We've won the front wiper job on a small car with one big arm. I need you to design the whole drive, motor and linkage, as one unit that the line drops under the cowl. Volume is 200,000 a year, and I want it at €24 complete. It must sweep 90° and stop in the same place when switched off, and wind mustn't shift it there. The EU rule wants low speed at 10 to 55 wipes a minute, high at 45 or more, and at least 15 between them. Plan for 1.5 million wipes in spray and salt, from -40 to 80 °C. If snow jams the blade and the driver leaves it on, nothing may be damaged. The wiper shaft's end play has to stay under 0.3 mm, or the arm slaps.

The car is frozen. Measured from the left M6 body bolt, the right one is 423 mm to the right, 17 forward and 150 up. A rubber socket for a 7 mm peg, pushed in rearward, is 134 right, 177 back and 37 up. The arm's seat starts 337 right, 14 forward and 169 up, on a shaft leaning 23° forward and 13° left. It needs a 1:3 taper and an M10 x 1.25 nut. The arm's follower link hangs on a fixed 10 mm post, parallel to the shaft and 33 mm away, and pulls sideways with up to 200 N. The post's top is 5 mm above the start of the seat. We get 520 mm across the car and 2.6 kg.

Supply is 12 V from the usual column switch: low, high, earth, park feed and park signal, on 2.3 x 0.64 tabs at 4 mm pitch. We have presses, moulding, welding, machining, die casting, heading, tube and wire forming, painting, plating and a winding line. Outside we can get forgings, sintered parts, extrusions, rubber, electronics, bearings and standard hardware.

The designer's answer:

**What the jammed blade asks for**

1. The jam sizes the drive. I allow 20 N m at the motor's output. With a 42 mm crank square to the rod, that is 20 / 0.042 = 480 N in the rod. I size for that. Toward the ends of the stroke, as crank and rod come into line, the force climbs beyond it, past what the case's roof stands. A jam there is also to be tested. With low friction at the bronze teeth the motor can reach 26 N m, or 620 N in the rod, and then the roof yields at mid-sweep too.

2. The wiper shaft leans 26° from the motor's output shaft, so both rod ends must be ball joints.

**One turn, one wipe**

3. A motor that reverses at each end would need a smaller swing, but the column switch only feeds one polarity, so each unit would need its own controller. At €24 I choose a crank that always turns one way. It needs no end stops.

4. A 42 mm crank and a 59 mm lever give 2 x arcsin(42/59) = 91°, or 90° with the lean of the shafts. A 30 mm crank with a shorter lever would sweep the same, but raise the rod force to 670 N.

5. The rod is an 18 x 1 tube, 227 mm between centres, with flattened ends. It crosses over the crank nut once a turn. A full round there would dip below the top of the output shaft, so the flat at the crank runs 35 mm past its ball. The other end is pressed alike.

**Holding motor and pivot apart**

6. A pressed steel frame of 450 x 100 x 2 mm weighs 0.7 kg. A 22 x 2 tube about 470 mm long weighs 0.46 kg and is stiff in every direction, so I take the tube. The motor sits alongside its middle, which keeps the unit inside 520 mm. The case's peg is the third support.

7. The pivot holder is one aluminium casting with barrel, post boss, mounting lug and spigot. Steel tube can't be welded to it, and a cross bolt adds pieces. So the tube's mouth is swaged onto the spigot and eight dents are driven into cast seats. The same press squares the motor's seat.

8. The rod pulls 51 mm above the gear case's roof: 480 x 0.051 = 24 N m. Two roof ribs carry this from the shaft tower into the two mounting arms. I estimate 134 MPa at the worst place, where A380 yields at 160.

**Gear and motor**

9. A single-start worm on 62 teeth gives 2900 / 62 = 47 wipes a minute in one stage. Its lead angle is 5.7°, so it holds the blade if friction exceeds about 0.1.

10. The wheel is acetal, moulded on its shaft and into a tin bronze rim that carries the teeth. Tooth force is 20 / 0.0312 = 640 N. I thin the steel thread by 0.4 mm and thicken the wheel's teeth to 1.8 mm. Two of them share the force: 320 x 1.9 x 6 / (8.5 x 2.1²) = 97 MPa at the roots, where the bronze yields at about 140. Acetal teeth would cost less, but I estimate 45 to 50 MPa in them. Acetal yields at about 65 MPa cold but 35 at 80 °C, so a hot jam could bend them. Twelve acetal keys in the rim's notches carry the torque, and a flange and a lip hold the rim endways.

11. A ball bearing takes the worm's thrust both ways. The crank sits on a serrated 1:3 taper. With 15 kN from the nut, friction alone holds 15,000 x 0.15 x 5.4 / 0.31 = 39 N m.

12. Three brushes give two speeds: low opposite the common one, high offset by 60°. An 8 A self-resetting breaker is there to protect the winding in a jam.

**Stopping in the same place**

13. A brass plate on the wheel passes over three spring contacts. After switch-off it keeps the motor fed until a gap in the plate cuts the feed and a tongue shorts the armature, which brakes it. A millimetre of acetal parts the plate from the bronze rim, or the worm would earth it.

**Keeping spray out**

14. O-rings close both shaft bores, squeezed 15% at the output and 13% at the pivot. A foam gasket seals the cover, a capped breather lets the case breathe, and boots keep grease in the ball joints. A tray round the pivot leads water away from the joint below.

**Making it at 200,000 a year**

- Frame tube: bent at one radius, flattened, pierced and zinc-plated. Straights are left for the motor and the spigot.
- Gear case and pivot holder: die-cast A380 with draft. The holder needs no slides, and its barrel is faced to length. The case's flange, centring ring and worm seats are machined in one set-up, so the shaft lines up.
- Crank, lever and brush carrier: blanked S355, with holes well inside the edges. The crank's taper is bored.
- Shafts, post, ball pins and mount sleeves: cold-headed. The shafts' journals are ground; balls are turned.
- Worm shaft: turned C45, ground, with a polished worm.
- Yoke: deep-drawn soft steel with rounded steps.
- Rod: galvanised tube, with acetal sockets moulded through its pierced ends.
- Wheel: the rim is turned from extruded bronze tube and its notches broached. The acetal is moulded into it and round the shaft, and then the rim is hobbed.
- Cover and brush holder: glass-filled PBT and PA6. The cover is moulded round its terminals.
- Water tray: stiff thermoplastic elastomer, so its collar stretches onto the barrel.
- Grommets, boots and breather cap: pressed rubber. Gasket: die-cut foam.
- Park plate, contacts, terminals and pivot washers: stamped strip. Brush springs: coiled wire.
- Bought: bearing, bushes, O-rings, rings, nose clip, magnets, core, wire, commutator, brushes, electrical parts, other washers, screws and nuts.

**Putting it together**

1. Press the bushes into case and holder. Fit nose bush and magnets in the yoke.
2. Stake the brush holder to its carrier and hook the brushes back.
3. Build and wind the armature, put the brush gear over the commutator, release the brushes and press on the ball bearing.
4. Fit this in the case and screw down carrier and yoke.
5. Fold the park plate's tabs over the wheel and wind the wheel into mesh; add O-ring, washer and retainer.
6. Stake and solder the park contacts in the cover and lay in the gasket. Solder the leads and snap the cover on.
7. Rivet the ball pins, and the lever to the pivot shaft.
8. Swage and dent the tube onto the holder. Fit shaft, seal and ring, then tray, post and grommets.
9. Bolt on the motor, run it to park and tighten the crank.
10. Snap the rod onto both balls.

**Check against the brief**

- Sweep 90°: met at nominal size, 91° in one plane and 90° with the lean.
- Speeds: to be tested. Low works out at 47 and I estimate 62 on high. The difference is just the required 15, with no margin. If it falls short, the high-speed brush must be offset further.
- Parking in place and holding against wind: to be tested, since the hold depends on friction in the worm, and bronze can have less of it than acetal. If it slips, the worm needs a smaller lead angle.
- Jammed blade: missed. The bronze teeth stand it, hot or cold, up to 20 x 140 / 97 = 29 N m if the load spreads over their width, but the case's roof doesn't. The straight worm touches them only near the middle, so their stress has to be worked out for that. Bronze's lower friction can let a jam pass 20 N m: at 0.1, the motor's 0.85 N m at standstill makes up to 0.85 x 62 x tan 5.7° / tan 11.4° = 26 N m, or 26 / 0.042 = 620 N in the rod at mid-sweep. Two small spots may also just pass yield: the edge of a bolt window in the tube and a corner of the holder's pocket. Both are to be tested, as is a jam near either end of the stroke, where the rod force climbs further. The case's roof yields at 480 x 160 / 134 = 573 N. Even at 20 N m this is passed once the crank is within 57° of the rod's line. The blade is then only about arcsin(42 x cos 57° / 59) = 23° from mid-sweep. So the peak force has to be worked out with the bronze rim's torque, and roof, tube and holder strengthened for it, at some weight. Rod, ball pins and shafts carry it too, and are to be checked. The ball bearing's thrust of 26 / 0.0312 = 830 N is over half its static rating of about 1.5 kN, so it needs a larger size. Whether the breaker trips before the winding overheats is to be tested.
- End play under 0.3 mm: met at nominal size. In a jam the rod can lift the shaft until the wave washer is flat, which takes 0.4 - 0.25 = 0.15 mm. With a collar 0.5 mm lower it would be 0.65 mm. In ordinary wiping the washer takes up the play. The tolerances of shaft, barrel and washers must still be checked: together with heat and cold, which shift the aluminium barrel against the steel shaft by 0.04 mm, they have to stay within 0.15 mm either way, or the shaft binds or the arm slaps. The tall collar presses the washer with about 35 x 1.2 / 0.7 = 60 N instead of its usual 35, so the washer's life is to be tested.
- Follower's 200 N: 58 MPa in the post's shank, but 200 x 41 x 6 / (24 x 4.5²) = 101 MPa in the holder's deck beside it, where A380 yields at 160. The deck's fatigue has to be worked out, and its rib may have to run on to the post. The press fit is to be tested.
- 1.5 million wipes, spray, salt and cold: to be tested. Bronze bushes, the ball bearing and greased, booted joints serve the life. The brushes' wear over 1,500,000 / 47 / 60 = 530 hours has to be worked out.
- Length: met, 456 mm across the car of the 520 allowed.
- Mass: met as modelled, about 2.3 kg. That leaves 0.3 kg for the strengthening.
- Body, arm and plug interfaces: met as dimensioned. From the left bolt, the right one is at 423, 17 and 150 mm, the peg at 134, 177 and 37, and the arm's seat at 337, 14 and 169. The post is 33 mm from the shaft, and the tabs are 2.3 x 0.64 at 4 mm.
- €24: not costed, which must be done before release. The one-way motor, crimped frame, riveted pins and bare castings serve it; the bronze rim costs more than acetal teeth.

The model below still has the weaker castings and tube, and the smaller ball bearing. They hold up its release.

design.py (build123d, millimetres) builds the pieces and their assembly, and ends with product, the parts list, where each made piece names the folder of its shop programs. Part 1 of 3:

FILE: design.py
import math

from build123d import *


# Plans and profiles are lists of corners (x, y) or (x, y, radius).
DRAFT = 2
RUN = 0.06  # journals are this much under their bushes

# Bushes (bore, outside, length; sold oversize for a reamed H7 seat), O-rings (bore, cord), rings and washers
NOSE_BUSH, TIP_BUSH, BEARING = (8, 16, 11), (6, 10, 6), (12, 24, 6)  # the nose bush is spherical; ball bearing 6901
BEARING_LAND = 21  # shoulder and plate touch the outer ring only, from this diameter
OUTPUT_BUSH, PIVOT_BUSH = (12, 16, 12), (14, 20, 14)
OUTPUT_SEAL, PIVOT_SEAL, SEAL_ROOM = (11.6, 2.4), (13.5, 3.5), 1.3
OUTPUT_LEAD_IN, PIVOT_LEAD_IN, LEAD_IN_ANGLE = 1.2, 1.5, 20  # for these O-rings, to ISO 3601-2
YOKE_SEAL, YOKE_SEAL_Z = (52.5, 2), 0.8  # squeezed into the corner under the yoke's mouth
RING_T, WORM_GROOVE, PIVOT_GROOVE = 1, 11.5, 13  # DIN 471 12 x 1 and DIN 7993 A14
WASHER_T, OUTPUT_WASHER_D = 1, 18
RETAINER_D, RETAINER_T, RETAINER_H = 22, 0.4, 1.6
WAVE_BORE, WAVE_D, WAVE_T, WAVE_H = 15.2, 22, 0.25, 0.4  # 1.6 high when free; the last 0.15 is the shaft's end play

# Worm gear, 62 to 1, greased: 47 and 62 wipes a minute
MODULE, TEETH, PRESSURE, BACKLASH = 1, 62, 14.5, 0.15
TOOTH_GAIN = 0.4  # the steel thread is this much thinner than half the lead, and the bronze tooth thicker
WORM_PITCH_D, CENTRES = 10, 36.2
HELIX = math.degrees(math.asin(MODULE / WORM_PITCH_D))
LEAD = math.pi * MODULE / math.cos(math.radians(HELIX))
WORM_ROOT_R = WORM_PITCH_D / 2 - 1.2 * MODULE
WHEEL_PITCH_R = LEAD * TEETH / math.tau
WHEEL_R = WHEEL_PITCH_R + MODULE
WHEEL_W, WHEEL_WEB, WHEEL_RIBS = 10, 3, 9
WHEEL_ROOT_R = WHEEL_PITCH_R - 1.25 * MODULE
BAND_R, BAND_H, BAND_LIP_R = 27, 7, 28.7  # the bronze rim's bore, held endways between the acetal's flange and lip
BAND_KEYS, BAND_KEY_R, BAND_KEY_W = 12, 28.4, 4  # acetal keys in its notches; their sides centre it when the acetal shrinks
HUB_R, HUB_LOW, HUB_TOP = 11, -8.5, 5.9
HUB_FLOAT = 0.1  # the push-on retainer is pressed down until this is left

# Gear case: the output shaft is z, the worm lies in z = 0
WALL, CASE_R, END_X = 2.8, 36.5, 32
CASE_TOP, CASE_STEP, RIM = 10, 5, -9
CASE_PLAN = [(-CASE_R, -64, 5), (-3, -58, 6), (4, -50.5, 6), (END_X, -43.5, 5), (END_X, -33, 6),
             (57, -19.5, 5), (25, CASE_R, 36), (-CASE_R, CASE_R, 36)]
STEP_PLAN = [(END_X - 1, -60, 5), (70, -60, 5), (70, 17, 5), (37, 17, 5), (37, -8, 20), (END_X - 1, -20, 12)]
TOWER_R, TOWER_TOP, TOWER_LOW = 12, 40, HUB_TOP + HUB_FLOAT
TOWER_RIBS = [(202, [(44, 24), (8, 26)]), (235, [(24, 10), (8, 27)])]  # direction, top edge
ARM_RIBS = [(60, [(46, 5), (8, 22)]), (110, [(35, 1), (8, 22)])]  # on the roof; they carry the tower's load into both arms
FLANGE_X, FLANGE_R = -58, 31.5
BELL_OUTSIDE = [(FLANGE_R, -3.5), (28.5, -4.2, 1), (27.2, -19.7, 7), (0, -21.2)]
BELL_PAD_X, BELL_PAD_TOP, DIMPLE_AT = -46, 31, (24.5, -34)
BELL_BORE_R, BELL_DEEP, BELL_RING_H = 24.8, 18, 7
EAR_R, EAR_ANGLE, EAR_T = 34.5, -42, 12
EAR_PLAN = [(25, 0), (32.5, 0), (31, -28.5, 5), (8, -28.5), (5, -26)]
NECK_FROM, CASE_STOCK, RING_PLAY = -46, 0.3, 0.06  # the flange, its centring ring and the bearing's seat are machined together
BEARING_BOSS_R, WORM_HOLE = 15, 13.5
TIP_BOSS_X, TIP_BOSS_R, TIP_HOLE_TO = 18, 8, 26.5  # boss for the bush at the worm's tip
TIP_BULGE_X, TIP_BULGE_R = 23, 10.8
WIRE_HOLE_R, WIRE_HOLE_D = 19.5, 7
GUARD_Y, GUARD_TO = -45.1, 3  # a wall that shuts the leads' slack off from the worm
GUARD_PLAN = [(-CASE_R, GUARD_Y - 1.5), (GUARD_TO - 3, GUARD_Y - 1.5, 1), (GUARD_TO - 3, -56), (GUARD_TO + 3, -56),
              (GUARD_TO, GUARD_Y + 1.5, 2), (-CASE_R, GUARD_Y + 1.5)]
NOTCH_X, NOTCH_TOP = -4, -5.5  # from here to its end the guard is notched over the leads
PEG_AT, PEG_DISC_R, PEG_R, PEG_L = (-14.5, -61, 15), 14, 3.5, 15
BREATHER_AT, BREATHER_SEAT, CAP_H = (-20.5, -26), 18, 10
BREATHER_R, BREATHER_H, BREATHER_HOLE = 4, 6.5, 3
ARM_TOP, ARM_LOW = 13.5, -7
ARMS = [  # plan and pocket of each mounting arm, along and across the tube
    ([(-66, 44, 1.5), (-47, 44, 6), (-30, 30, 14), (-20, 16, 12), (-4, 7, 1.5), (-4, 32, 1.5), (-25, 42, 10), (-34, 62, 1.5),
      (-66, 62, 1.5)],
     [(-48, 48.5, 1.5), (-27.5, 32, 14), (-17.5, 18.5, 12), (4, 6, 1.5), (4, 56, 1.5), (-48, 56, 1.5)]),
    ([(16, 22, 1.5), (37, 13, 1.5), (54, 44, 3), (71, 44, 1.5), (71, 62, 1.5), (50, 62, 3)],
     [(12, 12, 1.5), (30, 7, 1.5), (53, 48.5, 1.5), (53, 56, 1.5), (49, 56, 1.5)])]
BOLTS_U, NUT_POCKET_V, NUT_POCKET = (-57.5, 62.5), 52, (12, 8.5)
BOLT_HOLE, NUT_AF, NUT_T = 6.6, 10, 5  # M6, with a square nut DIN 557

# Cover, with its five-pin socket and the park switch
CLIPS = [(0, 0.3), (2, 0.4), (4, 0.55), (5, 0.57), (6, 0.37)]  # side of the case's plan, and how far along it
CLIP_W, CLIP_WINDOW, CLIP_BAR, CLIP_LUG = 10, 4.4, 2.5, 1.7
CLIP_OUT, CLIP_T, CLIP_SLIT = 2.25, 1.3, 2
SKIRT_TOP, SKIRT_OUT, COVER_LOW = -7.5, 1.8, -15
COVER_FLOOR, COVER_RIBS = -12, (-29, -4, 22)
SKIRT_RIBS = [(0, 0.85), (3, 0.45), (4, 0.2)]  # side of the case's plan, and how far along it
LEAD_SLOTS = [((5, -45), (13, -43)), ((28.5, -25.5), (33, -22.5))]  # they pinch the three leads, one on another
LEAD_D, SLOT_RIB, SLOT_TOP = 1.6, 1.2, -7
GASKET_GAP, GASKET_T, GASKET_W = 2, 3, 3  # closed-cell foam
PLUG_ANGLE, PLUG_Y, PLUG_FROM, PLUG_TO = 30, -27, 43, 54.5
PLUG_W, PLUG_H, PLUG_WALL = 25, 13.6, 1.8
LATCH_X, LATCH_L, LATCH_W, LATCH_H, LATCH_RAMP = 46, 4.5, 3.6, 1.4, 30
PINS, PIN_PITCH, PIN_FROM, PIN_TO = 5, 4, 20, 51  # earth, park signal, park feed, high speed, low speed
PIN_W, PIN_T = 2.3, 0.64  # automotive tabs of the 090 series
PIN_ROOT_W, PIN_WAIST, PIN_WAIST_X = 3, 1.8, (37.5, 39.5)  # the waist anchors them in the cover's wall
PLUG_Z = COVER_FLOOR - PIN_T / 2
LEAF_T, LEAF_W, LEAF_FOOT = 0.5, PIN_ROOT_W, 7.5
LEAF_PAD, LEAF_BEND_R = 2.5, 1
LEAF_PEG_X, LEAF_PEG_D, LEAF_PEG_HEAD = 5.5, 1.5, (2.6, 0.7)  # a peg through terminal and leaf takes the leaf's preload
CONTACT_D, CONTACT_H, CONTACT_DOME, CONTACT_HOLE = 3, 0.8, 6, 1.6
CONTACT_SEAT = -WHEEL_W / 2 - CONTACT_H - COVER_FLOOR
PARK_T, PARK_IN, PARK_OUT = 0.5, 21.6, 29
PARK_GAP = [(31, -9.5), (31, 9.5), (24.5, 7.5, 1), (24.5, -7.5, 1)]
PARK_TONGUE = [(22, -4), (22, 4), (17, 3.2, 1), (17, -3.2, 1)]
PARK_TABS, PARK_ROOT = (60, 180, 300), 21.4  # the tabs pass the wheel's web outside the earth contact's track
PARK_TAB_W, PARK_FOLD, PARK_TAB_PLAY = 4, 2, 0.2  # the tabs' sides centre the plate, and slide radially
PARK_EDGE_PLAY = 0.4  # at every edge, for the wheel's shrinkage and for heat and cold

# Yoke: z runs from the case's flange to the nose
YOKE_T, YOKE_DEEP, YOKE_SCREW, YOKE_HOLE = 2, 79.5, 4, 4.5
YOKE_MOUTH_R, YOKE_BORE_R, NOSE_STEP_R, NOSE_BORE_R = 26.5, 25, 13.5, 6
YOKE_SHOULDER, NOSE_STEP, NOSE_BEND = 58.5, 69.5, 3
YOKE_INSIDE = [(YOKE_MOUTH_R, 0, 4.4), (YOKE_MOUTH_R, 9, 4), (YOKE_BORE_R, 12, 4), (YOKE_BORE_R, YOKE_SHOULDER, 2.5),
               (NOSE_STEP_R, YOKE_SHOULDER, 3), (NOSE_STEP_R, NOSE_STEP, 2.5), (NOSE_BORE_R, NOSE_STEP, NOSE_BEND),
               (NOSE_BORE_R, YOKE_DEEP, 2)]
YOKE_EAR = [(FLANGE_R - 10, -17), (EAR_R + 5.2, -5.5, 5), (EAR_R + 5.2, 5.5, 5), (FLANGE_R - 10, 17)]

# Magnets, armature and worm shaft, along the yoke's z
MAGNET_FROM, MAGNET_L, MAGNET_R, MAGNET_ARC = 14, 41, 19, 135
CORE_FROM, CORE_L, CORE_R, CORE_SLOTS = 19, 31, 18.4, 12
SLOT_HALF = [(9, 1), (16.4, 3), (17, 1), (19, 1)]
COIL_HALF = [(9, 1), (15, 2.6)]
COMM_FROM, COMM_TO, COMM_R = -8, 6, 10
WORM_BAR_D, ARMATURE_BORE = 12.5, 12.46  # core and commutator are pressed on knurls
WORM_SHAFT_D, BEARING_SEAT_D, TIP_D = BEARING[0] - RUN, BEARING[0] + 0.01, TIP_BUSH[0] - 0.1  # the tip bears under heavy load only
WORM_TIP, WORM_FROM, WORM_TO = -83, -70, -46
WORM_NECK_D, WORM_RELIEF, WORM_TURNS = 7.4, 6, 10
WORM_START = FLANGE_X - WORM_TURNS / 2 * LEAD  # its groove meets a tooth of the wheel
TAIL_D, TAIL_FROM, TAIL_TO = NOSE_BUSH[0] - RUN, 58.5, 73
BEARING_Z, TIP_BUSH_Z = -16, -82.5
BEARING_TOP = BEARING_Z + BEARING[2]
WORM_RINGS = BEARING_Z - RING_T / 2, BEARING_TOP + RING_T / 2
NOSE_BUSH_Z = NOSE_STEP + NOSE_BEND - math.sqrt((NOSE_BUSH[1] / 2 + NOSE_BEND) ** 2 - (NOSE_BORE_R + NOSE_BEND) ** 2)  # its centre
STAR_T, STAR_ARMS = 0.4, 6
CLAWS, CLAW_ROOT_R, CLAW_GAP, CLAW_GRIP = 12, 11.5, 3, 0.3  # the nose clip's claws stand this much over the yoke's drawn bore

# Brush gear, on the steel plate that clamps the ball bearing
CARRIER_T, CARRIER_R = 2, 23.8
BOARD_T, BOARD_R = 2, 24
BOARD_Z = BEARING_TOP + CARRIER_T + BOARD_T
BOARD_SCREWS, BOARD_SCREW_R, HOLDER_SCREW = (30, 210), 21.3, 3  # the screws pass outside the armature's core
WELL_HALF = [(-7.2, 2.5, 0.5), (-4, 2.5), (-1.7, 4.6, 3), (2, 4.6, 0.4)]  # a wall round each screw, with a slot inboard
WELL_R, WELL_SLOT_X, WELL_SLOT_FLOOR = 3.4, -5.3, BOARD_Z + 3  # the slot pinches the leads that pass the screw, one on another
BOARD_PEGS, BOARD_PEG_D, BOARD_PEG_HEAD = (120, 300), 3, (4.5, 1)
BRUSHES = (90, 150, 270)  # low speed, high speed, common
BRUSH_L, BRUSH_W, BRUSH_H, PIGTAIL_R = 8, 5, 7, 16.5
BRUSH_SPRING, SPRING_FREE, SPRING_D, SPRING_WIRE, SPRING_COILS = 4.5, 11.5, 3.9, 0.3, 7  # 1.8 N, or 50 kPa on a new brush
GUIDE_RAIL, GUIDE_LIPS_TO, BRUSH_HELD_BACK = 3, 20, 1
CHOKES, CAPACITORS, BREAKER, EARTH_SPOT = (60, 120), (335, 182), 303, 238
CUP_R, CUP_D, CUP_H = 18.5, 6, 3
LEADED_L, LEAD_APART, LEAD_H = 10, 3.6, 2

# Crank, lever and link rod
PLATE_T, CRANK_R, LEVER_R = 5, 42, 59
CRANK_ANGLE, CRANK_Z = -80, 44
CRANK_HALF = [(-13, 7, 3), (-7, 13.5, 3), (CRANK_R + 8, 13.5, 3), (CRANK_R + 15, 6, 3)]
LEVER_HALF = [(-15, 7, 3), (-7, 15, 3), (LEVER_R + 8, 15, 3), (LEVER_R + 16, 6, 3)]
OUTPUT_M, OUTPUT_PITCH, OUTPUT_TOP = 8, 1.25, 58.5
OUTPUT_D, OUTPUT_FOOT = OUTPUT_BUSH[0] - RUN, (8, -6.5, 3)  # the foot's radius, from, to
TAPER = 1 / 3  # of the serrated seats for the crank and the wiper arm
OUTPUT_SEAT_FROM, OUTPUT_SEAT_TO = CRANK_Z - 1, CRANK_Z + PLATE_T - 0.8  # the nut bears on the crank alone
OUTPUT_SEAT_R = (OUTPUT_D - TAPER * (OUTPUT_SEAT_TO - OUTPUT_SEAT_FROM)) / 2
CRANK_BORE = [OUTPUT_D - 0.04 - TAPER * (CRANK_Z + z - OUTPUT_SEAT_FROM) for z in (0, PLATE_T)]  # drawn on 0.04 tight
BALL_D, BALL_H, BALL_FLAT, BALL_SHANK = 14, 12, 6, 8
BALL_NECK, BALL_NECK_FILLET, BALL_COLLAR, BALL_COLLAR_H = 10, 1.5, 16, 2
BALL_PLAY, BALL_MOUTH, BALL_DROP = 0.08, 13.55, 1.5  # the ball's centre lies under the rod's flat
RIVET_LAP, RIVET_H = 1.5, 1.5
ROD_D, ROD_WALL, ROD_L, ROD_TWIST = 18, 1, 227, -26
ROD_FLAT, ROD_END_R, ROD_TRIM = 35, 14, 0.5
ROD_HOLE, ROD_KEY_HOLE, ROD_KEY_X = 19, 4, 19  # the socket is moulded through these
FLAT_RUN = 1.2  # a flattened tube is round again after so many diameters
SOCKET_R, SOCKET_T, DOME_R = 12.3, 2.8, 10
SOCKET_RIM, SOCKET_SINK, GATE_MARK = 1.3, 0.7, (1.2, 3.2, 0.4)
SOCKET_TAIL = [(4, -10), (14, -3, 6), (ROD_KEY_X + 3.5, -3, 2.8), (ROD_KEY_X + 3.5, 3, 2.8), (14, 3, 6), (4, 10)]
LIP_R, LIP_LOW = 8.7, -6
BOOT_R, BOOT_WAIST_R = 13.8, 12.2
BOOT_WALL, BOOT_SEAT_R, BOOT_LIP_R = 1, LIP_R - 0.45, BALL_COLLAR / 2 - 0.9

# Pivot: z runs up the shaft from the lever's top
PIVOT_D, PIVOT_FOOT = PIVOT_BUSH[0] - RUN, 12
PIVOT_COLLAR, PIVOT_COLLAR_R = 2.5, WAVE_D / 2
WASHER_D, WASHER_BORE = 25, 14.6  # the bore's edge hoops the wire ring in its groove
BARREL_R, BARREL_LOW, BARREL_TOP = 13.2, PIVOT_COLLAR + WAVE_H + WASHER_T, 68.5
BARREL_STOCK = 0.3  # at both ends, which are faced to length
PIVOT_RING_Z = BARREL_TOP + WASHER_T + 0.4 * RING_T
SEAT_FROM, SEAT_TO = 72, 81  # wiper arm seat, taper 1:3
SEAT_TOP_R = (PIVOT_D - TAPER * (SEAT_TO - SEAT_FROM)) / 2
ARM_M, ARM_PITCH, PIVOT_TOP = 10, 1.25, 90  # wiper arm nut M10 x 1.25

# Pivot holder, water shield, follower post and body mounts
DECK_Z, DECK_T, HEAD_TURN = 33.5, 4.5, -20
DECK_PLAN = [(-27, -7, 4), (-4, -13, 8), (38, -11, 10), (72, 22, 1.5), (57, 38, 1.5), (28, 13, 12), (-4, 13, 8), (-27, 2, 4)]
LUG_AT, LUG_R, LUG_T = (72, 37, DECK_Z + 3), 14.5, 6
DOWEL_AT, DOWEL_R = (-22, -3), 3
SPIGOT_L, SPIGOT_POCKETS, POCKET_LENGTHS = 35.5, (6, 17.5, 29), (9.3, 7.5, 7.5)
POCKET_SHIFT = 0.65  # the pockets lean with the die's pull; this centres each mouth under its dent
SPIGOT_PLAY, SPIGOT_TIP_PLAY, SPIGOT_LEAD = 0.3, 0.8, 1.2  # more play toward the tube's oval bend
SPIGOT_RIB, SPIGOT_WEB = 6.3, 3  # the dents bear on both sides of the rib
KNUCKLE_POCKET = [(-17.5, -24.5, 2), (-3.5, -24.5, 2), (-3.5, -14, 2), (-17.5, -8, 2)]
KNUCKLE_PAD, KNUCKLE_PAD_LOW = [(-18, -29, 0.5), (-5, -29, 0.5), (-5, -26.5), (-18, -26.5)], 23
TRAY_WALL, TRAY_TOP, COLLAR_TOP = 1.5, 57, 55.5
COLLAR_GRIP = 0.4  # the collar is drawn free, and stretched this much over the barrel; half is left at 70 C
TRAY_PLAN = [(-30, -27, 16), (63, -25, 11), (63, 11, 11), (20, 20, 30), (-30, 22, 19)]
TRAY_RIM = [(-40, TRAY_TOP), (-23, 52), (-22.5, 49), (40, 48.5), (70, 51.5)]
TRAY_SPILL = [(-13, 50), (-7, 48.5), (0, 43.5), (16, 41), (70, 40)]
POST_X, POST_SEAT = 33, 57.5
SADDLE_TOP, SADDLE_TO = 47.5, POST_X + 12.5  # the floor rises between the collars
SADDLE_PLAN = [(-2, -14), (SADDLE_TO, -14, 11), (SADDLE_TO, 12, 11), (-2, 14)]
POST_BOSS_R, POST_SHANK, POST_SHANK_L = 8.5, 8, 18
POST_SHANK_R = POST_SHANK / 2 + 0.03
POST_COLLAR = [(5.5, 0), (5.5, TRAY_WALL), (7, TRAY_WALL), (7, 3, 0.5)]  # it keeps the shield on
POST_GROOVE = [(5.3, 3), (5.3, 5.5), (6, 5.5)]
POST_TIP = [(6, 9, 1), (5, 10.5, 1), (5, 19.5, 1), (0, 19.5)]
GROMMET_D, GROMMET_H, GROMMET_NECK, GROMMET_GAP = 25, 15, 18, 4
SLEEVE_D, SLEEVE_FLANGE, SLEEVE_T, SLEEVE_MOUTH = 9.6, 22, 1.2, 1.8  # for M6 body bolts
GROMMET_BORE = SLEEVE_D - 0.6

# Frame tube: u runs along its middle length, v across it from the output shaft
TUBE_D, TUBE_WALL, TUBE_BEND = 22, 2, 32
TUBE_YAW, TUBE_V, TUBE_KNEES = 10.5, 69.5, (-130, 134)
TUBE_START, TUBE_LAST = (-124, 157, -27), 59
EYE_FLAT, EYE_AT = 30, 16.5
EYE_MOUTH, EYE_MOUTH_AT = 21, 5  # opens the eye, so that the grommet snaps in from the end
SQUARE, SQUARE_R = 19.5, 5
SQUARE_U, SQUARE_L, SQUARE_RUN = 2.5, 155, 12
DENTS, DENT_ANGLES, DENT_R, DENT_DEEP = SPIGOT_POCKETS[1:], (45, 135, 225, 315), 3.8, 2.5
SWAGE_L, SWAGE_RUN = 12, 0.6  # the tube's mouth is closed down all round on the first two collars
CRIMP_GRIP = 0.02  # swage and dents are this much tight on the spigot
BOLT_V, BOLT_WINDOW = TUBE_V - SQUARE / 2 + TUBE_WALL, 11  # the bolts pass the far wall and bear on the near one
NUT_SEAT = NUT_POCKET_V + NUT_POCKET[1] / 2 - (ARM_TOP + NUT_AF / 2) * math.tan(math.radians(DRAFT)) - BOLT_V

# Places, seen from the gear case
MOTOR = Pos(0, 0, 32.7)
CAN = Plane((FLANGE_X, -CENTRES, 0), (0, -1, 0), (-1, 0, 0)).location
PLUG = Rot(0, 0, PLUG_ANGLE)
FRAME = Rot(0, 0, TUBE_YAW)
PEG = Pos(PEG_AT) * Rot(90, 0, 0)
PEG_BACK = Plane(PEG * Pos(0, 0, -4) * Rot(3, 0, 0))
CRANK = Rot(0, 0, CRANK_ANGLE)
CRANK_PIN = CRANK * Pos(CRANK_R, 0, CRANK_Z + PLATE_T)

PIVOT = Pos(204, 102.5, 82.5) * Rot(-23, -13, 0)

# Places, seen from the pivot
HEAD = Rot(0, 0, HEAD_TURN)
LUG = HEAD * Pos(LUG_AT) * Rot(0, 0, 45)
SPIGOT = Pos(-21, -17, 24) * Rot(0, -96, 0)  # z points out along the spigot
SHOULDER = Plane((0, 0, 0), z_dir=(-0.14, 0, -1))  # above its axis, the spigot's ends lean back for the die
TRAY_FLOOR = Plane((0, 0, 39.5), z_dir=(0.09, -0.16, 1))

TUBE_PATH = [(FRAME * Pos(point)).position for point in (TUBE_START, *[(u, TUBE_V, 0) for u in TUBE_KNEES])]
TUBE_PATH += [(PIVOT * SPIGOT * Pos(0, 0, z)).position for z in (TUBE_LAST, 0)]
ROD_ENDS = [Location(), Pos(ROD_L, 0, 0) * Rot(ROD_TWIST, 180, 0)]
UP = (Align.CENTER, Align.CENTER, Align.MIN)
DOWN = (Align.CENTER, Align.CENTER, Align.MAX)


def polar(r, angle):
    return r * math.cos(math.radians(angle)), r * math.sin(math.radians(angle))


def toward(a, b):
    """The place at a whose x points to b, and whose y is level."""
    return Plane(a, b - a, (b - a).cross(Vector(0, 0, 1).cross(b - a))).location


EYE = toward(*TUBE_PATH[:2])
CRANK_BALL = (CRANK_PIN * Pos(0, 0, BALL_H)).position
ROD_BALLS = [(end * Pos(0, 0, -BALL_DROP)).position for end in ROD_ENDS]


def lever_angle():
    """Where the rod holds the lever."""
    ball = (PIVOT.inverse() * Pos(CRANK_BALL)).position + Vector(0, 0, PLATE_T + BALL_H)
    reach = (ball.length**2 + LEVER_R**2 - (ROD_BALLS[1] - ROD_BALLS[0]).length ** 2) / (2 * LEVER_R * math.hypot(ball.X, ball.Y))
    return math.degrees(math.atan2(ball.Y, ball.X) + math.acos(reach))


LEVER = PIVOT * Rot(0, 0, lever_angle())
LEVER_PIN = LEVER * Pos(LEVER_R, 0, -PLATE_T) * Rot(180, 0, 0)

LEVER_BALL = (LEVER_PIN * Pos(0, 0, BALL_H)).position
ROD = toward(CRANK_BALL, LEVER_BALL) * toward(*ROD_BALLS).inverse()
PARK = math.degrees(math.atan2(LEVER_BALL.Y, LEVER_BALL.X)) - CRANK_ANGLE  # the crank turns so far to lie in line with the rod
PARK_PLATE = Pos(0, 0, -WHEEL_W / 2) * Rot(0, 0, PLUG_ANGLE - 90 - PARK)
BOLT_PLACES = [FRAME * Pos(u, BOLT_V) * Rot(-90, 0, 0) for u in BOLTS_U]
EAR_PLACES = [Pos(polar(EAR_R, EAR_ANGLE + turn)) for turn in (0, 180)]
BOARD_PLACES = [Pos(polar(BOARD_SCREW_R, angle)) for angle in BOARD_SCREWS]
BOARD_PEG_PLACES = [Pos(polar(CUP_R, angle)) for angle in BOARD_PEGS]
DENT_PLACES = [Rot(0, 0, angle) * Pos(TUBE_D / 2 + DENT_R - DENT_DEEP, 0, z) * Rot(0, 90, 0) for z in DENTS for angle in DENT_ANGLES]
GROMMET_PLACES = [EYE * Pos(EYE_AT, 0, 0), PIVOT * LUG]
PIN_PLACES = [PLUG * Pos(PIN_FROM, PLUG_Y + PIN_PITCH * (PINS // 2 - k), COVER_FLOOR - PIN_T) for k in range(PINS)]


def outline(corners, grow=0):
    """The face through corners (x, y) or (x, y, radius), grown all round."""
    with BuildSketch() as sketch:
        Polygon(*[c[:2] for c in corners], align=None)
        for x, y, radius in (c for c in corners if len(c) == 3):
            fillet(sketch.vertices().sort_by_distance((x, y, 0))[0], radius)
        if grow:
            offset(amount=grow)
    return sketch.face()


def mirrored(half):
    """The corners of a plan that is symmetric about x."""
    return [(x, -y, *radius) for x, y, *radius in half] + half[::-1]


def box_plan(x0, x1, y0, y1, radius):
    return outline([(x0, y0, radius), (x1, y0, radius), (x1, y1, radius), (x0, y1, radius)])


def rounded(long, wide, radius):
    return box_plan(-long / 2, long / 2, -wide / 2, wide / 2, radius)


def turned(profile):
    """The solid of revolution about z of corners (radius, height)."""
    with BuildPart() as body:
        with BuildSketch(Plane.XZ):
            add(outline(profile))
        revolve(axis=Axis.Z)
    return body.part


def drafted(plan, low, widest, high, angle=DRAFT, blend=0):
    """A prism from low to high that narrows both ways from its widest height; blend rounds its narrow end."""
    with BuildPart() as body:
        for reach in (low - widest, high - widest):
            if reach:
                with BuildPart():
                    extrude(plan, reach)
                    draft(faces().filter_by(Axis.Z, reverse=True), Plane.XY, math.copysign(angle, reach))
                    if blend:
                        fillet(faces().sort_by(Axis.Z, reverse=reach > 0)[0].edges(), blend)
    return Pos(0, 0, widest) * body.part


def lean(depth, angle=DRAFT):
    return abs(depth) * math.tan(math.radians(angle))


def pin(radius, root, tip, angle=DRAFT):
    """A drafted round boss or core from the height root to the height tip."""
    return turned([(0, root), (radius, root), (radius - lean(tip - root, angle), tip), (0, tip)])


def boss(radius, root, tip, blend, angle=DRAFT):
    """A drafted boss that blends into the face under it."""
    skirt = radius + blend + 0.1
    return turned([(0, root - 1), (skirt, root - 1), (skirt, root), (radius, root, blend), (radius - lean(tip - root, angle), tip),
                   (0, tip)])


def bore_cores(bore, low, high):
    """Two core pins that leave stock and a thin web in a bore."""
    return [pin(bore / 2 - 0.3, end, (low + high) / 2 + side) for end, side in ((low, -1), (high, 1))]


def seal_mouth(bore, top, lead_in):
    """The cone on a core pin that leads an O-ring into the reamed bore; tumbling rounds its edges."""
    return pin(bore / 2 + lean(lead_in, LEAD_IN_ANGLE), top, top - 2 * lead_in, LEAD_IN_ANGLE)


def drilled(d, depth, through=False):
    """A hole down from z = 0, with the drill's point."""
    return turned([(0, 0), (d / 2, 0), (d / 2, -depth), (0, -depth - (0 if through else 0.3 * d))])


def rib(profile, thick):
    """A rib along x under the profile (x, height), drafted from z = 0."""
    with BuildPart() as body:
        with BuildSketch(Plane.XZ):
            add(outline([(profile[-1][0], 0), (profile[0][0] + 0.5, 0), *profile]))
        extrude(amount=thick, both=True)
        with BuildSketch(Plane.YZ):
            Trapezoid(thick, profile[-1][1], 88.5, align=(Align.CENTER, Align.MIN))
        extrude(amount=profile[0][0] + 1, mode=Mode.INTERSECT)
    return body.part


def wall_places(spots):
    """On the case's wall, with -y outward."""
    sides = [(Vector(CASE_PLAN[k][:2]), Vector(CASE_PLAN[k + 1][:2]), share) for k, share in spots]
    return [toward(a + (b - a) * share, b) for a, b, share in sides]


def case_body(wall):
    """The gear box, or with a wall the room in it."""
    with BuildPart() as body:
        add(drafted(outline(CASE_PLAN, -wall), RIM, RIM if wall else 0, CASE_TOP - wall, DRAFT if wall else 1.5))
        fillet(body.faces().sort_by(Axis.Z)[-1].edges(), 1 if wall else 3)
        add(drafted(outline(STEP_PLAN, wall), CASE_STEP - wall, CASE_TOP + 1, CASE_TOP + 1, 20, 1.5), mode=Mode.SUBTRACT)
    return body.part


def under_arm(pocket):
    return drafted((outline(pocket) - FRAME.inverse() * outline(CASE_PLAN, 0.3)).face(), ARM_LOW - 1, ARM_LOW - 1, CASE_TOP - 3)


def case_arm(plan, pocket):
    with BuildPart() as arm:
        add(drafted(outline(plan), ARM_LOW, 0, ARM_TOP, 1.5))
        add(drafted(outline(pocket), CASE_TOP, ARM_TOP, ARM_TOP, 3, 1), mode=Mode.SUBTRACT)
        add(under_arm(pocket), mode=Mode.SUBTRACT)
        fillet(arm.faces().sort_by(Axis.Z)[-1].edges().filter_by(lambda edge: edge.length > 8), 0.8)
        split(bisect_by=Plane.XZ.offset(SQUARE / 2 - TUBE_V))
    return arm.part


def case_ear():
    with BuildPart() as ear:
        extrude(Pos(0, 0, CASE_STOCK) * outline(EAR_PLAN), -EAR_T - 2)
        split(bisect_by=Plane((0, 0, -EAR_T - 0.5), z_dir=(0, 0.04, 1)))
        fillet(ear.faces().sort_by(Axis.Z)[0].edges(), 1.2)
    return ear.part


def bell_room():
    """What the slide leaves: the bell with its bosses, the bearing's seat and the hole for the tip's bush."""
    top, seat, relief = BEARING_TOP + CASE_STOCK, BEARING[1] / 2 - CASE_STOCK, BEARING_Z - RING_T - 0.7
    with BuildPart() as room:
        add(turned([(0, BELL_RING_H), (BELL_BORE_R, BELL_RING_H), (BELL_BORE_R - 0.8, -BELL_DEEP, 4), (0, -BELL_DEEP)]))
        add(pin(BEARING_BOSS_R + 0.4, -BELL_DEEP, top, 3), mode=Mode.SUBTRACT)
        with Locations(Rot(0, 0, BOARD_SCREWS[0])):
            add(drafted(rounded(2 * FLANGE_R, 8, 1), -BELL_DEEP, -BELL_DEEP, top, 3), mode=Mode.SUBTRACT)
        add([pin(seat, top, BEARING_Z + CASE_STOCK), pin(BEARING_LAND / 2, BEARING_Z + CASE_STOCK, relief),
             pin(WORM_HOLE / 2, relief, FLANGE_X + CASE_R - 2 * WALL), pin(TIP_BUSH[1] / 2 + 0.6, relief, FLANGE_X - TIP_BOSS_X + 1, 0.6),
             pin(TIP_BUSH[1] / 2 - CASE_STOCK, FLANGE_X - TIP_BOSS_X + 1, FLANGE_X - TIP_HOLE_TO)])
        with Locations((WIRE_HOLE_R, 0)):
            add(pin(WIRE_HOLE_D / 2, -BELL_DEEP + 2, -BELL_DEEP - 9, 3))
    return room.part


def ear_cores():
    """Leads for the screws, and pins beside them that lighten the ears."""
    beside = [Pos(polar(FLANGE_R - 1.2, EAR_ANGLE + turn + side)) for turn in (0, 180) for side in (-12, 14)]
    return [place * pin(1.55, CASE_STOCK, -9) for place in EAR_PLACES + beside]


def make_case_casting():
    with BuildPart() as case:
        add(case_body(0))
        with BuildPart() as neck:
            add(drafted(box_plan(NECK_FROM, 7 - CASE_R, -CENTRES - 25.5, -CENTRES + 25.5, 3), RIM, 0, CASE_TOP))
            fillet(neck.faces().sort_by(Axis.Z)[-1].edges(), 2.5)
        with Locations(FRAME):
            for plan, pocket in ARMS:
                add(case_arm(plan, pocket))
        # brush bell, with its flange, centring ring, ears and clamping pad
        with Locations(CAN):
            ring = YOKE_MOUTH_R + CASE_STOCK
            add(turned([(0, BELL_RING_H), (ring - 0.8, BELL_RING_H), (ring - 0.1, BELL_RING_H - 1), (ring + 0.1, CASE_STOCK),
                        (FLANGE_R, CASE_STOCK), *BELL_OUTSIDE]))
            with PolarLocations(0, 2):
                add(case_ear())
        add(drafted(box_plan(FLANGE_X + 1.5, BELL_PAD_X + 6, -CENTRES - 6, -CENTRES + 6, 5.5), 20, 20, BELL_PAD_TOP))
        # tower with its ribs, peg, breather, the bulge round the worm's tip, and clip lugs
        add(boss(TOWER_R, CASE_TOP, TOWER_TOP, 2, 1.5))
        for angle, profile in TOWER_RIBS:
            add(Rot(0, 0, angle) * rib(profile, 3.6))
        for angle, profile in ARM_RIBS:
            add(Pos(0, 0, CASE_TOP - 2) * Rot(0, 0, angle) * rib(profile, 3.2))
        peg = turned([(0, -6), (PEG_DISC_R + 0.2, -6), (PEG_DISC_R, 0, 1), (10, 0), (PEG_R + 0.5, 3.5, 3), (PEG_R, PEG_L, 1.5), (0, PEG_L)])
        add((PEG * peg).split(PEG_BACK))
        with Locations(BREATHER_AT):
            add(boss(6.5, CASE_TOP, BREATHER_SEAT, 2.5))
            add(pin(BREATHER_R, BREATHER_SEAT, BREATHER_SEAT + BREATHER_H, 1.5))
        with BuildSketch(Plane.YZ.offset(TIP_BULGE_X)), Locations((-CENTRES, 0)):
            Circle(TIP_BULGE_R)
            Rectangle(3 * TIP_BULGE_R, 3 * TIP_BULGE_R, align=(Align.MIN, Align.CENTER), mode=Mode.SUBTRACT)
            Rectangle(3 * TIP_BULGE_R, -2 * SKIRT_TOP - 1, mode=Mode.INTERSECT)
        extrude(amount=END_X - TIP_BULGE_X - 1.5, taper=DRAFT)
        with BuildSketch(*[Plane(place * Plane.YZ.location) for place in wall_places(CLIPS)]):
            Polygon((1, 0), (-CLIP_LUG, 0), (-CLIP_LUG + 0.05, -1.5), (1, -7), align=None)
        extrude(amount=CLIP_WINDOW / 2 - 0.4, both=True)
        # the gear room and what hangs in it
        add(case_body(WALL), mode=Mode.SUBTRACT)
        add(pin(TOWER_R, CASE_TOP - 1, TOWER_LOW))
        tip_boss = box_plan(TIP_BOSS_X, END_X + 2, -CENTRES - 14, -CENTRES + TIP_BOSS_R + 0.3, 2)
        add(drafted(tip_boss, -TIP_BOSS_R, CASE_TOP - 2, CASE_TOP - 2, blend=1) & case_body(WALL / 2))
        for plan, low in ((outline(GUARD_PLAN), NOTCH_TOP), (box_plan(-CASE_R, NOTCH_X, GUARD_Y - 1.5, GUARD_Y + 1.5, 1.4), RIM)):
            add(drafted(plan, low, CASE_TOP - 2, CASE_TOP - 2, blend=0.6) & case_body(WALL / 2))
        with Locations(CAN):
            add([bell_room(), *ear_cores()], mode=Mode.SUBTRACT)
        add(bore_cores(OUTPUT_BUSH[1], TOWER_LOW, TOWER_TOP), mode=Mode.SUBTRACT)
        add(seal_mouth(OUTPUT_BUSH[1], TOWER_TOP, OUTPUT_LEAD_IN), mode=Mode.SUBTRACT)
        with Locations(BREATHER_AT):
            add(pin(3.2, 0, BREATHER_SEAT - 2.5, 3), mode=Mode.SUBTRACT)
        with Locations((BELL_PAD_X, -CENTRES)):
            add(pin(3.5, BELL_PAD_TOP, BELL_PAD_TOP - 2.5, 10), mode=Mode.SUBTRACT)
        with Locations(DIMPLE_AT):
            add(pin(4, CASE_TOP, CASE_TOP - 0.8, 20), mode=Mode.SUBTRACT)
        for u in BOLTS_U:
            with Locations(FRAME * Pos(u, NUT_POCKET_V)):
                add(drafted(rounded(*NUT_POCKET, 0.9), -NUT_AF / 2, ARM_TOP, ARM_TOP), mode=Mode.SUBTRACT)
    return case.part


def make_gear_case():
    with BuildPart() as case:
        add(make_case_casting())
        Cylinder(OUTPUT_BUSH[1] / 2, TOWER_TOP, align=UP, mode=Mode.SUBTRACT)
        with Locations(CAN):
            add(sleeve(2 * YOKE_MOUTH_R - RING_PLAY, 2 * EAR_R + 16, BELL_RING_H), mode=Mode.SUBTRACT)
            add([pin(BOARD_R, BEARING_TOP, 0, 0), pin(BEARING[1] / 2, BEARING_Z, 0, 0)], mode=Mode.SUBTRACT)
        with Locations(CAN * Pos(0, 0, FLANGE_X)):
            add(drilled(TIP_BUSH[1], TIP_HOLE_TO), mode=Mode.SUBTRACT)
        with Locations(*[CAN * place for place in EAR_PLACES]):
            add(drilled(YOKE_SCREW, EAR_T + 1, True), mode=Mode.SUBTRACT)
        with Locations(*[CAN * place * Pos(0, 0, BEARING_TOP) for place in BOARD_PLACES]):
            add([drilled(HOLDER_SCREW, 7, True), drilled(HOLDER_SCREW - 0.5, 7.8)], mode=Mode.SUBTRACT)
        with Locations((*BREATHER_AT, BREATHER_SEAT + BREATHER_H)):
            add(drilled(BREATHER_HOLE, BREATHER_H + 3, True), mode=Mode.SUBTRACT)
        with Locations(*BOLT_PLACES):
            add(drilled(BOLT_HOLE, BOLT_V - NUT_POCKET_V, True), mode=Mode.SUBTRACT)
    return case.part


def make_breather_cap():
    bore, deep = BREATHER_R - 0.5, BREATHER_H + 1
    with BuildPart() as cap:
        add(turned([(bore, 0), (6.9, 0), (6.7, CAP_H, 1.5), (0, CAP_H), (0, deep), (bore, deep)]))
        with Locations(Pos(0, 0, CAP_H) * Rot(0, 0, 30)):
            Box(2 * BREATHER_R, 2, 1, align=(Align.MIN, Align.CENTER, Align.MAX), mode=Mode.SUBTRACT)
        Box(2 * BREATHER_R + 2, 1.5, deep, align=UP, mode=Mode.SUBTRACT)  # air ways down the bore
        Box(4 * BREATHER_R, 1.5, 0.8, align=UP, mode=Mode.SUBTRACT)
    return cap.part


def plug_room():
    mouth = rounded(PLUG_W - 2 * PLUG_WALL, PLUG_H - 2 * PLUG_WALL, 3)
    return PLUG * Pos(PLUG_TO, PLUG_Y, PLUG_Z) * Rot(90, 90, 0) * drafted(mouth, PLUG_FROM - PLUG_TO, 0, 0, 1)


def clip_windows():
    half, low = CLIP_WINDOW / 2 + 0.3, COVER_LOW - 3
    return [place * drafted(box_plan(-half, half, -CLIP_OUT - 0.8, -0.3, 0.4), low, low, 0.05, 1) for place in wall_places(CLIPS)]


def staked_peg(d, head, root, grip, as_set):
    """A moulded peg from the height root to the height grip, with its hot-staked head or the length that this takes."""
    head_d, head_h = head[0], math.copysign(head[1], grip - root)
    if as_set:
        return [pin(d / 2, root, grip, 0.5), pin(head_d / 2, grip, grip + head_h)]
    return [pin(d / 2, root, grip + head_h * (head_d / d) ** 2, 0.5)]

def make_cover(as_set=True):
    with BuildPart() as cover:
        add(drafted(outline(CASE_PLAN, SKIRT_OUT), COVER_LOW, PLUG_Z, SKIRT_TOP))
        chamfer(cover.faces().sort_by(Axis.Z)[0].edges(), 1.2)
        add([PLUG * drafted(box_plan(x - 0.9, x + 0.9, -45, 15, 0.8), COVER_LOW - 2, COVER_LOW + 1.5, COVER_LOW + 1.5) for x in COVER_RIBS])
        with Locations(*wall_places(SKIRT_RIBS)):
            add(drafted(box_plan(-0.8, 0.8, -SKIRT_OUT - 1.4, 3, 0.6), COVER_LOW - 1.5, PLUG_Z, SKIRT_TOP - 0.5, 1))
        # socket for the plug, with two guide ribs and the latch's nub: a ramp in front, square behind
        for x, high in ((PLUG_FROM - 4.5, 4), (PLUG_FROM - 2, PLUG_H), (PLUG_TO, PLUG_H)):
            with BuildSketch(Plane(PLUG * Pos(x, PLUG_Y, PLUG_Z) * Plane.YZ.location)):
                RectangleRounded(PLUG_W, high, 0.36 * high)
        loft(ruled=True)
        with Locations(PLUG * Pos(0, PLUG_Y, PLUG_Z + PLUG_H / 2)):
            add([drafted(box_plan(PLUG_FROM - 1.5, PLUG_TO, y - 0.7, y + 0.7, 0.3), -0.5, -0.5, 1.6) for y in (-6, 6)])
        with BuildSketch(Plane(PLUG * Pos(LATCH_X, PLUG_Y, PLUG_Z + PLUG_H / 2) * Plane.XZ.location)):
            land = LATCH_L - LATCH_H / math.tan(math.radians(LATCH_RAMP))
            Polygon((0, -0.5), (LATCH_L, -0.5), (LATCH_L, 0), (land, LATCH_H), (0, LATCH_H), align=None)
        extrude(amount=LATCH_W / 2, both=True)
        add(plug_room(), mode=Mode.SUBTRACT)
        # ledge for the gasket, and the floor
        add(drafted(outline(CASE_PLAN, 0.2), RIM - GASKET_GAP, 0, 0, 1), mode=Mode.SUBTRACT)
        add(drafted(outline(CASE_PLAN, -GASKET_W - 0.3), COVER_FLOOR, RIM, RIM), mode=Mode.SUBTRACT)
        # ribs under the case's guard and on both sides of the leads
        add(drafted(box_plan(GASKET_W + 2 - CASE_R, NOTCH_X, GUARD_Y - 0.8, GUARD_Y + 0.8, 0.5), COVER_FLOOR, COVER_FLOOR, RIM - 0.3))
        for start, end in LEAD_SLOTS:
            with Locations(toward(Vector(start), Vector(end))), GridLocations(0, LEAD_D - 0.2 + SLOT_RIB, 1, 2):
                plan = box_plan(0, math.dist(start, end), -SLOT_RIB / 2, SLOT_RIB / 2, 0.4)
                add(drafted(plan, COVER_FLOOR, COVER_FLOOR, SLOT_TOP, 0.6))
        # the skirt is left out beside the bell
        add(drafted(box_plan(-2 * CASE_R, 0.1 - CASE_R, -2 * CASE_R, -6, 1), COVER_LOW - 3, COVER_LOW - 3, 0, 0.1), mode=Mode.SUBTRACT)
        add(drafted(box_plan(-2 * CASE_R, 4.5 - CASE_R, -2 * CASE_R, -CENTRES, 1), RIM - GASKET_GAP, 0, 0, 1), mode=Mode.SUBTRACT)
        # clips, slit free of the skirt so that they bend from the ledge
        with Locations(*wall_places(CLIPS)):
            slit = box_plan(-CLIP_W / 2 - CLIP_SLIT, CLIP_W / 2 + CLIP_SLIT, -CLIP_OUT - 0.2, 1, 0.3)
            add(drafted(slit, RIM - GASKET_GAP, 0, 0, 1), mode=Mode.SUBTRACT)
            add(drafted(box_plan(-CLIP_W / 2, CLIP_W / 2, -CLIP_OUT, CLIP_T - CLIP_OUT, 0.4), COVER_LOW, PLUG_Z, CLIP_BAR, 0.6))
        add(clip_windows(), mode=Mode.SUBTRACT)
        with Locations(*PIN_PLACES):
            add(make_terminal(), mode=Mode.SUBTRACT)
        with Locations(*[place * Pos(LEAF_PEG_X, 0) for place in PIN_PLACES[:3]]):
            add(staked_peg(LEAF_PEG_D, LEAF_PEG_HEAD, PIN_T, PIN_T + LEAF_T, as_set))
    return cover.part


def gasket_edges():
    return outline(CASE_PLAN, -0.1), outline(CASE_PLAN, -0.1 - GASKET_W)


def make_gasket():
    outside, inside = gasket_edges()
    with BuildPart() as gasket:
        with BuildSketch():
            add(outside)
            add(inside, mode=Mode.SUBTRACT)
        extrude(amount=GASKET_T)
    return gasket.part

def terminal_plan():
    root, waist, tab = PIN_ROOT_W / 2, PIN_WAIST / 2, PIN_W / 2
    half = [(PIN_FROM, root, 0.4), *[(x, y, 0.25) for x, ys in zip(PIN_WAIST_X, ((root, waist), (waist, root))) for y in ys],
            (PLUG_FROM - 2, root, 0.4), (PLUG_FROM - 1, tab, 0.4), (PIN_TO - 1.5, tab, 1), (PIN_TO, 0.6, 0.4)]
    return mirrored([(x - PIN_FROM, y, radius) for x, y, radius in half])


def make_terminal():
    with BuildPart() as terminal:
        extrude(outline(terminal_plan()), PIN_T)
        with Locations((LEAF_PEG_X, 0)):
            Cylinder(LEAF_PEG_D / 2, PIN_T, align=UP, mode=Mode.SUBTRACT)
    return terminal.part


def leaf_line():
    """The middle of the strip: foot, rise, and the pad that carries the contact rivet."""
    pad = CONTACT_SEAT - LEAF_T / 2
    return [(LEAF_FOOT, LEAF_T / 2), (0, LEAF_T / 2), (LEAF_PAD - PIN_FROM, pad), (-LEAF_PAD - PIN_FROM, pad)]


def make_park_contact():
    with BuildPart() as leaf:
        with BuildSketch(Plane.XZ):
            with BuildLine():
                FilletPolyline(leaf_line(), radius=LEAF_BEND_R + LEAF_T / 2)
            trace(line_width=LEAF_T)
        extrude(amount=LEAF_W / 2, both=True)
        with Locations((-PIN_FROM, 0, CONTACT_SEAT)):
            Cylinder(CONTACT_HOLE / 2, LEAF_T, align=DOWN, mode=Mode.SUBTRACT)
        with Locations((LEAF_PEG_X, 0)):
            Cylinder(LEAF_PEG_D / 2 + 0.05, LEAF_T, align=UP, mode=Mode.SUBTRACT)
    return leaf.part


def park_plan(grow=0):
    """At park the feed contact lies in the gap, and the earth contact on the tongue."""
    with BuildSketch() as plan:
        Circle(PARK_OUT + grow)
        Circle(PARK_IN - grow, mode=Mode.SUBTRACT)
        add(outline(PARK_TONGUE, grow))
        add(outline(PARK_GAP, -grow), mode=Mode.SUBTRACT)
    return plan.face()


def park_tab(as_set):
    """The middle of a tab: folded over the wheel's web, or still upright."""
    knee, top, arc = PARK_ROOT - 1.5 * PARK_T, WHEEL_WEB + PARK_T / 2, 1.5 * PARK_T
    end = [(knee, top), (PARK_ROOT + PARK_FOLD, top)] if as_set else [(knee, top + (math.pi / 2 - 1) * arc + PARK_FOLD)]
    return [(PARK_IN + 1, PARK_T / 2), (knee, PARK_T / 2), *end]


def make_park_plate(as_set=True):
    with BuildPart() as plate:
        extrude(park_plan(), PARK_T)
        with BuildSketch(*[Plane.XZ.rotated((0, 0, angle)) for angle in PARK_TABS]):
            with BuildLine():
                FilletPolyline(park_tab(as_set), radius=1.5 * PARK_T)
            trace(line_width=PARK_T)
        extrude(amount=PARK_TAB_W / 2, both=True)
    return plate.part


def tooth_ring():
    """The wheel's involute teeth."""
    pressure = math.atan(math.tan(math.radians(PRESSURE)) / math.cos(math.radians(HELIX)))
    involute = lambda a: math.tan(a) - a
    at_base = (LEAD / 2 + TOOTH_GAIN - BACKLASH) / (2 * WHEEL_PITCH_R) + involute(pressure)
    half = lambda r: math.degrees(at_base - involute(math.acos(min(WHEEL_PITCH_R * math.cos(pressure) / r, 1))))
    radii = WHEEL_PITCH_R - 1.25 * MODULE, WHEEL_PITCH_R, WHEEL_R
    flanks = [[polar(r, k * 360 / TEETH + side * half(r)) for r in radii[::-side]] for k in range(TEETH) for side in (-1, 1)]
    with BuildLine() as ring:
        for flank, following in zip(flanks, flanks[1:] + flanks[:1]):
            ThreePointArc(*flank)
            Line(flank[-1], following[0])
    return ring.wire()


def make_wheel_blank():
    low, rim = -WHEEL_W / 2, WHEEL_R - 7
    with BuildPart() as wheel:
        add(turned([(0, HUB_LOW), (HUB_R - 0.2, HUB_LOW, 1), (HUB_R, low), (WHEEL_ROOT_R - 0.05, low), (WHEEL_ROOT_R, -BAND_H / 2),
                    (BAND_R, -BAND_H / 2), (BAND_R, BAND_H / 2), (BAND_LIP_R, BAND_H / 2), (BAND_LIP_R, -low), (rim, -low),
                    (rim - 0.3, low + WHEEL_WEB, 1), (HUB_R, low + WHEEL_WEB, 1), (HUB_R - 0.5, HUB_TOP, 0.5), (0, HUB_TOP)]))
        with PolarLocations(BAND_KEY_R, BAND_KEYS):
            Box(BAND_KEY_R - BAND_R + 1, BAND_KEY_W, BAND_H + 1, align=(Align.MAX, Align.CENTER, Align.CENTER))
        with Locations(PARK_PLATE), PolarLocations(0, WHEEL_RIBS):
            add(drafted(box_plan(HUB_R - 1.5, rim + 1, -1, 1, 0.4), 1, 1, WHEEL_W - 1, 1))
        with BuildSketch(Plane(PARK_PLATE)):  # the park plate lies flush, and its tabs pass through three windows
            add(park_plan(PARK_EDGE_PLAY))
        extrude(amount=PARK_T, mode=Mode.SUBTRACT)
        with Locations(*[PARK_PLATE * Rot(0, 0, angle) * Pos(PARK_ROOT + 0.2, 0) for angle in PARK_TABS]):
            Box(1.5, PARK_TAB_W + PARK_TAB_PLAY, WHEEL_WEB, align=(Align.MAX, Align.CENTER, Align.MIN), mode=Mode.SUBTRACT)
    return wheel.part


def make_worm_wheel():  # the acetal centre
    with BuildPart() as wheel:
        add(make_wheel_blank())
        add(make_output_shaft(), mode=Mode.SUBTRACT)
    return wheel.part


def make_wheel_rim():  # its teeth are hobbed once the centre is moulded into it
    twist = math.degrees(math.tan(math.radians(HELIX)) / WHEEL_PITCH_R)
    with BuildPart() as ring:
        add(Solid.make_loft([Pos(0, 0, z) * Rot(0, 0, z * twist) * tooth_ring() for z in (-BAND_H / 2, WHEEL_W / 2)], True))
        Cylinder(BAND_R, 2 * WHEEL_W, mode=Mode.SUBTRACT)
        with Locations((0, 0, BAND_H / 2)):
            Cylinder(BAND_LIP_R, WHEEL_W, align=UP, mode=Mode.SUBTRACT)
        with PolarLocations(BAND_KEY_R, BAND_KEYS):
            Box(BAND_KEY_R - BAND_R + 1, BAND_KEY_W, 2 * WHEEL_W, align=(Align.MAX, Align.CENTER, Align.CENTER), mode=Mode.SUBTRACT)
    return ring.part


def thread_end(d, pitch, start, tip):
    """The corners of a rolled thread that runs out a pitch before its shoulder."""
    blank = (d - 0.65 * pitch) / 2
    return [(blank, start), (blank, start + pitch), (d / 2, start + pitch), (d / 2, tip - 0.8), (d / 2 - 0.8, tip), (0, tip)]


def ring_groove(d, groove, z):
    """The corners of the groove for a retaining ring."""
    low, high = z - RING_T / 2 - 0.1, z + RING_T / 2
    return [(d / 2, low), (groove / 2, low), (groove / 2, high), (d / 2, high)]


def make_output_shaft():  # its foot is knurled for the wheel, and its taper serrated for the crank
    foot, low, high = OUTPUT_FOOT
    return turned([(0, low), (foot, low, 0.5), (foot, high, 0.5), (OUTPUT_D / 2, high), (OUTPUT_D / 2, OUTPUT_SEAT_FROM),
                   (OUTPUT_SEAT_R, OUTPUT_SEAT_TO), *thread_end(OUTPUT_M, OUTPUT_PITCH, OUTPUT_SEAT_TO, OUTPUT_TOP)])


def worm_gap(radius):
    """Half the width of the worm's groove."""
    return LEAD / 4 + TOOTH_GAIN / 2 + (radius - WORM_PITCH_D / 2) * math.tan(math.radians(PRESSURE))


def make_worm_shaft():
    r, neck, seat, bar, tip = [d / 2 for d in (WORM_SHAFT_D, WORM_NECK_D, BEARING_SEAT_D, WORM_BAR_D, TIP_D)]
    with BuildPart() as turn:
        with BuildSketch(Plane.XZ):
            flank = [(radius, worm_gap(radius)) for radius in (WORM_ROOT_R, r + 0.2)]
            Polygon(*[(x, -z) for x, z in flank], *flank[::-1], align=None)
        sweep(path=Edge.make_helix(LEAD, LEAD, r), is_frenet=True)
    with BuildPart() as shaft:
        end = [(0, WORM_TIP), (tip - 0.5, WORM_TIP), (tip, WORM_TIP + 0.5), (tip, WORM_FROM)]
        worm = [(r, WORM_FROM), (r, WORM_TO), (neck, WORM_TO), (neck, WORM_TO + WORM_RELIEF), (r, WORM_TO + WORM_RELIEF)]
        grooves = [(radius, z + side * (RING_T + 0.1) / 2) for z, before, after in zip(WORM_RINGS, (r, seat), (seat, bar))
                   for radius, side in ((before, -1), (WORM_GROOVE / 2, -1), (WORM_GROOVE / 2, 1), (after, 1))]
        tail = [(bar, TAIL_FROM), (TAIL_D / 2, TAIL_FROM), (TAIL_D / 2, TAIL_TO - 0.5), (TAIL_D / 2 - 0.5, TAIL_TO), (0, TAIL_TO)]
        add(turned(end + worm + grooves + tail))
        for k in range(WORM_TURNS):
            add(Pos(0, 0, WORM_START + k * LEAD) * turn.part, mode=Mode.SUBTRACT)
    return shaft.part


def yoke_form(grow):
    """The inside of the yoke on a base, or grown by the sheet its outside."""
    half = [(60, -10), (60, 0), *YOKE_INSIDE]
    with BuildPart() as form:
        with BuildSketch(Plane.XZ):
            add(outline(half + [(-c[0], *c[1:]) for c in half[::-1]], grow))
            split(bisect_by=Plane.YZ)
        revolve(axis=Axis.Z)
    return form.part


def make_yoke():
    with BuildPart() as yoke:
        with BuildSketch():
            Circle(FLANGE_R)
            with PolarLocations(0, 2, EAR_ANGLE):
                add(outline(YOKE_EAR))
        extrude(amount=YOKE_DEEP + 2 * YOKE_T)
        add(yoke_form(YOKE_T), mode=Mode.INTERSECT)
        add(yoke_form(0), mode=Mode.SUBTRACT)
        with Locations(*EAR_PLACES):
            Cylinder(YOKE_HOLE / 2, 4 * YOKE_T, mode=Mode.SUBTRACT)
    return yoke.part
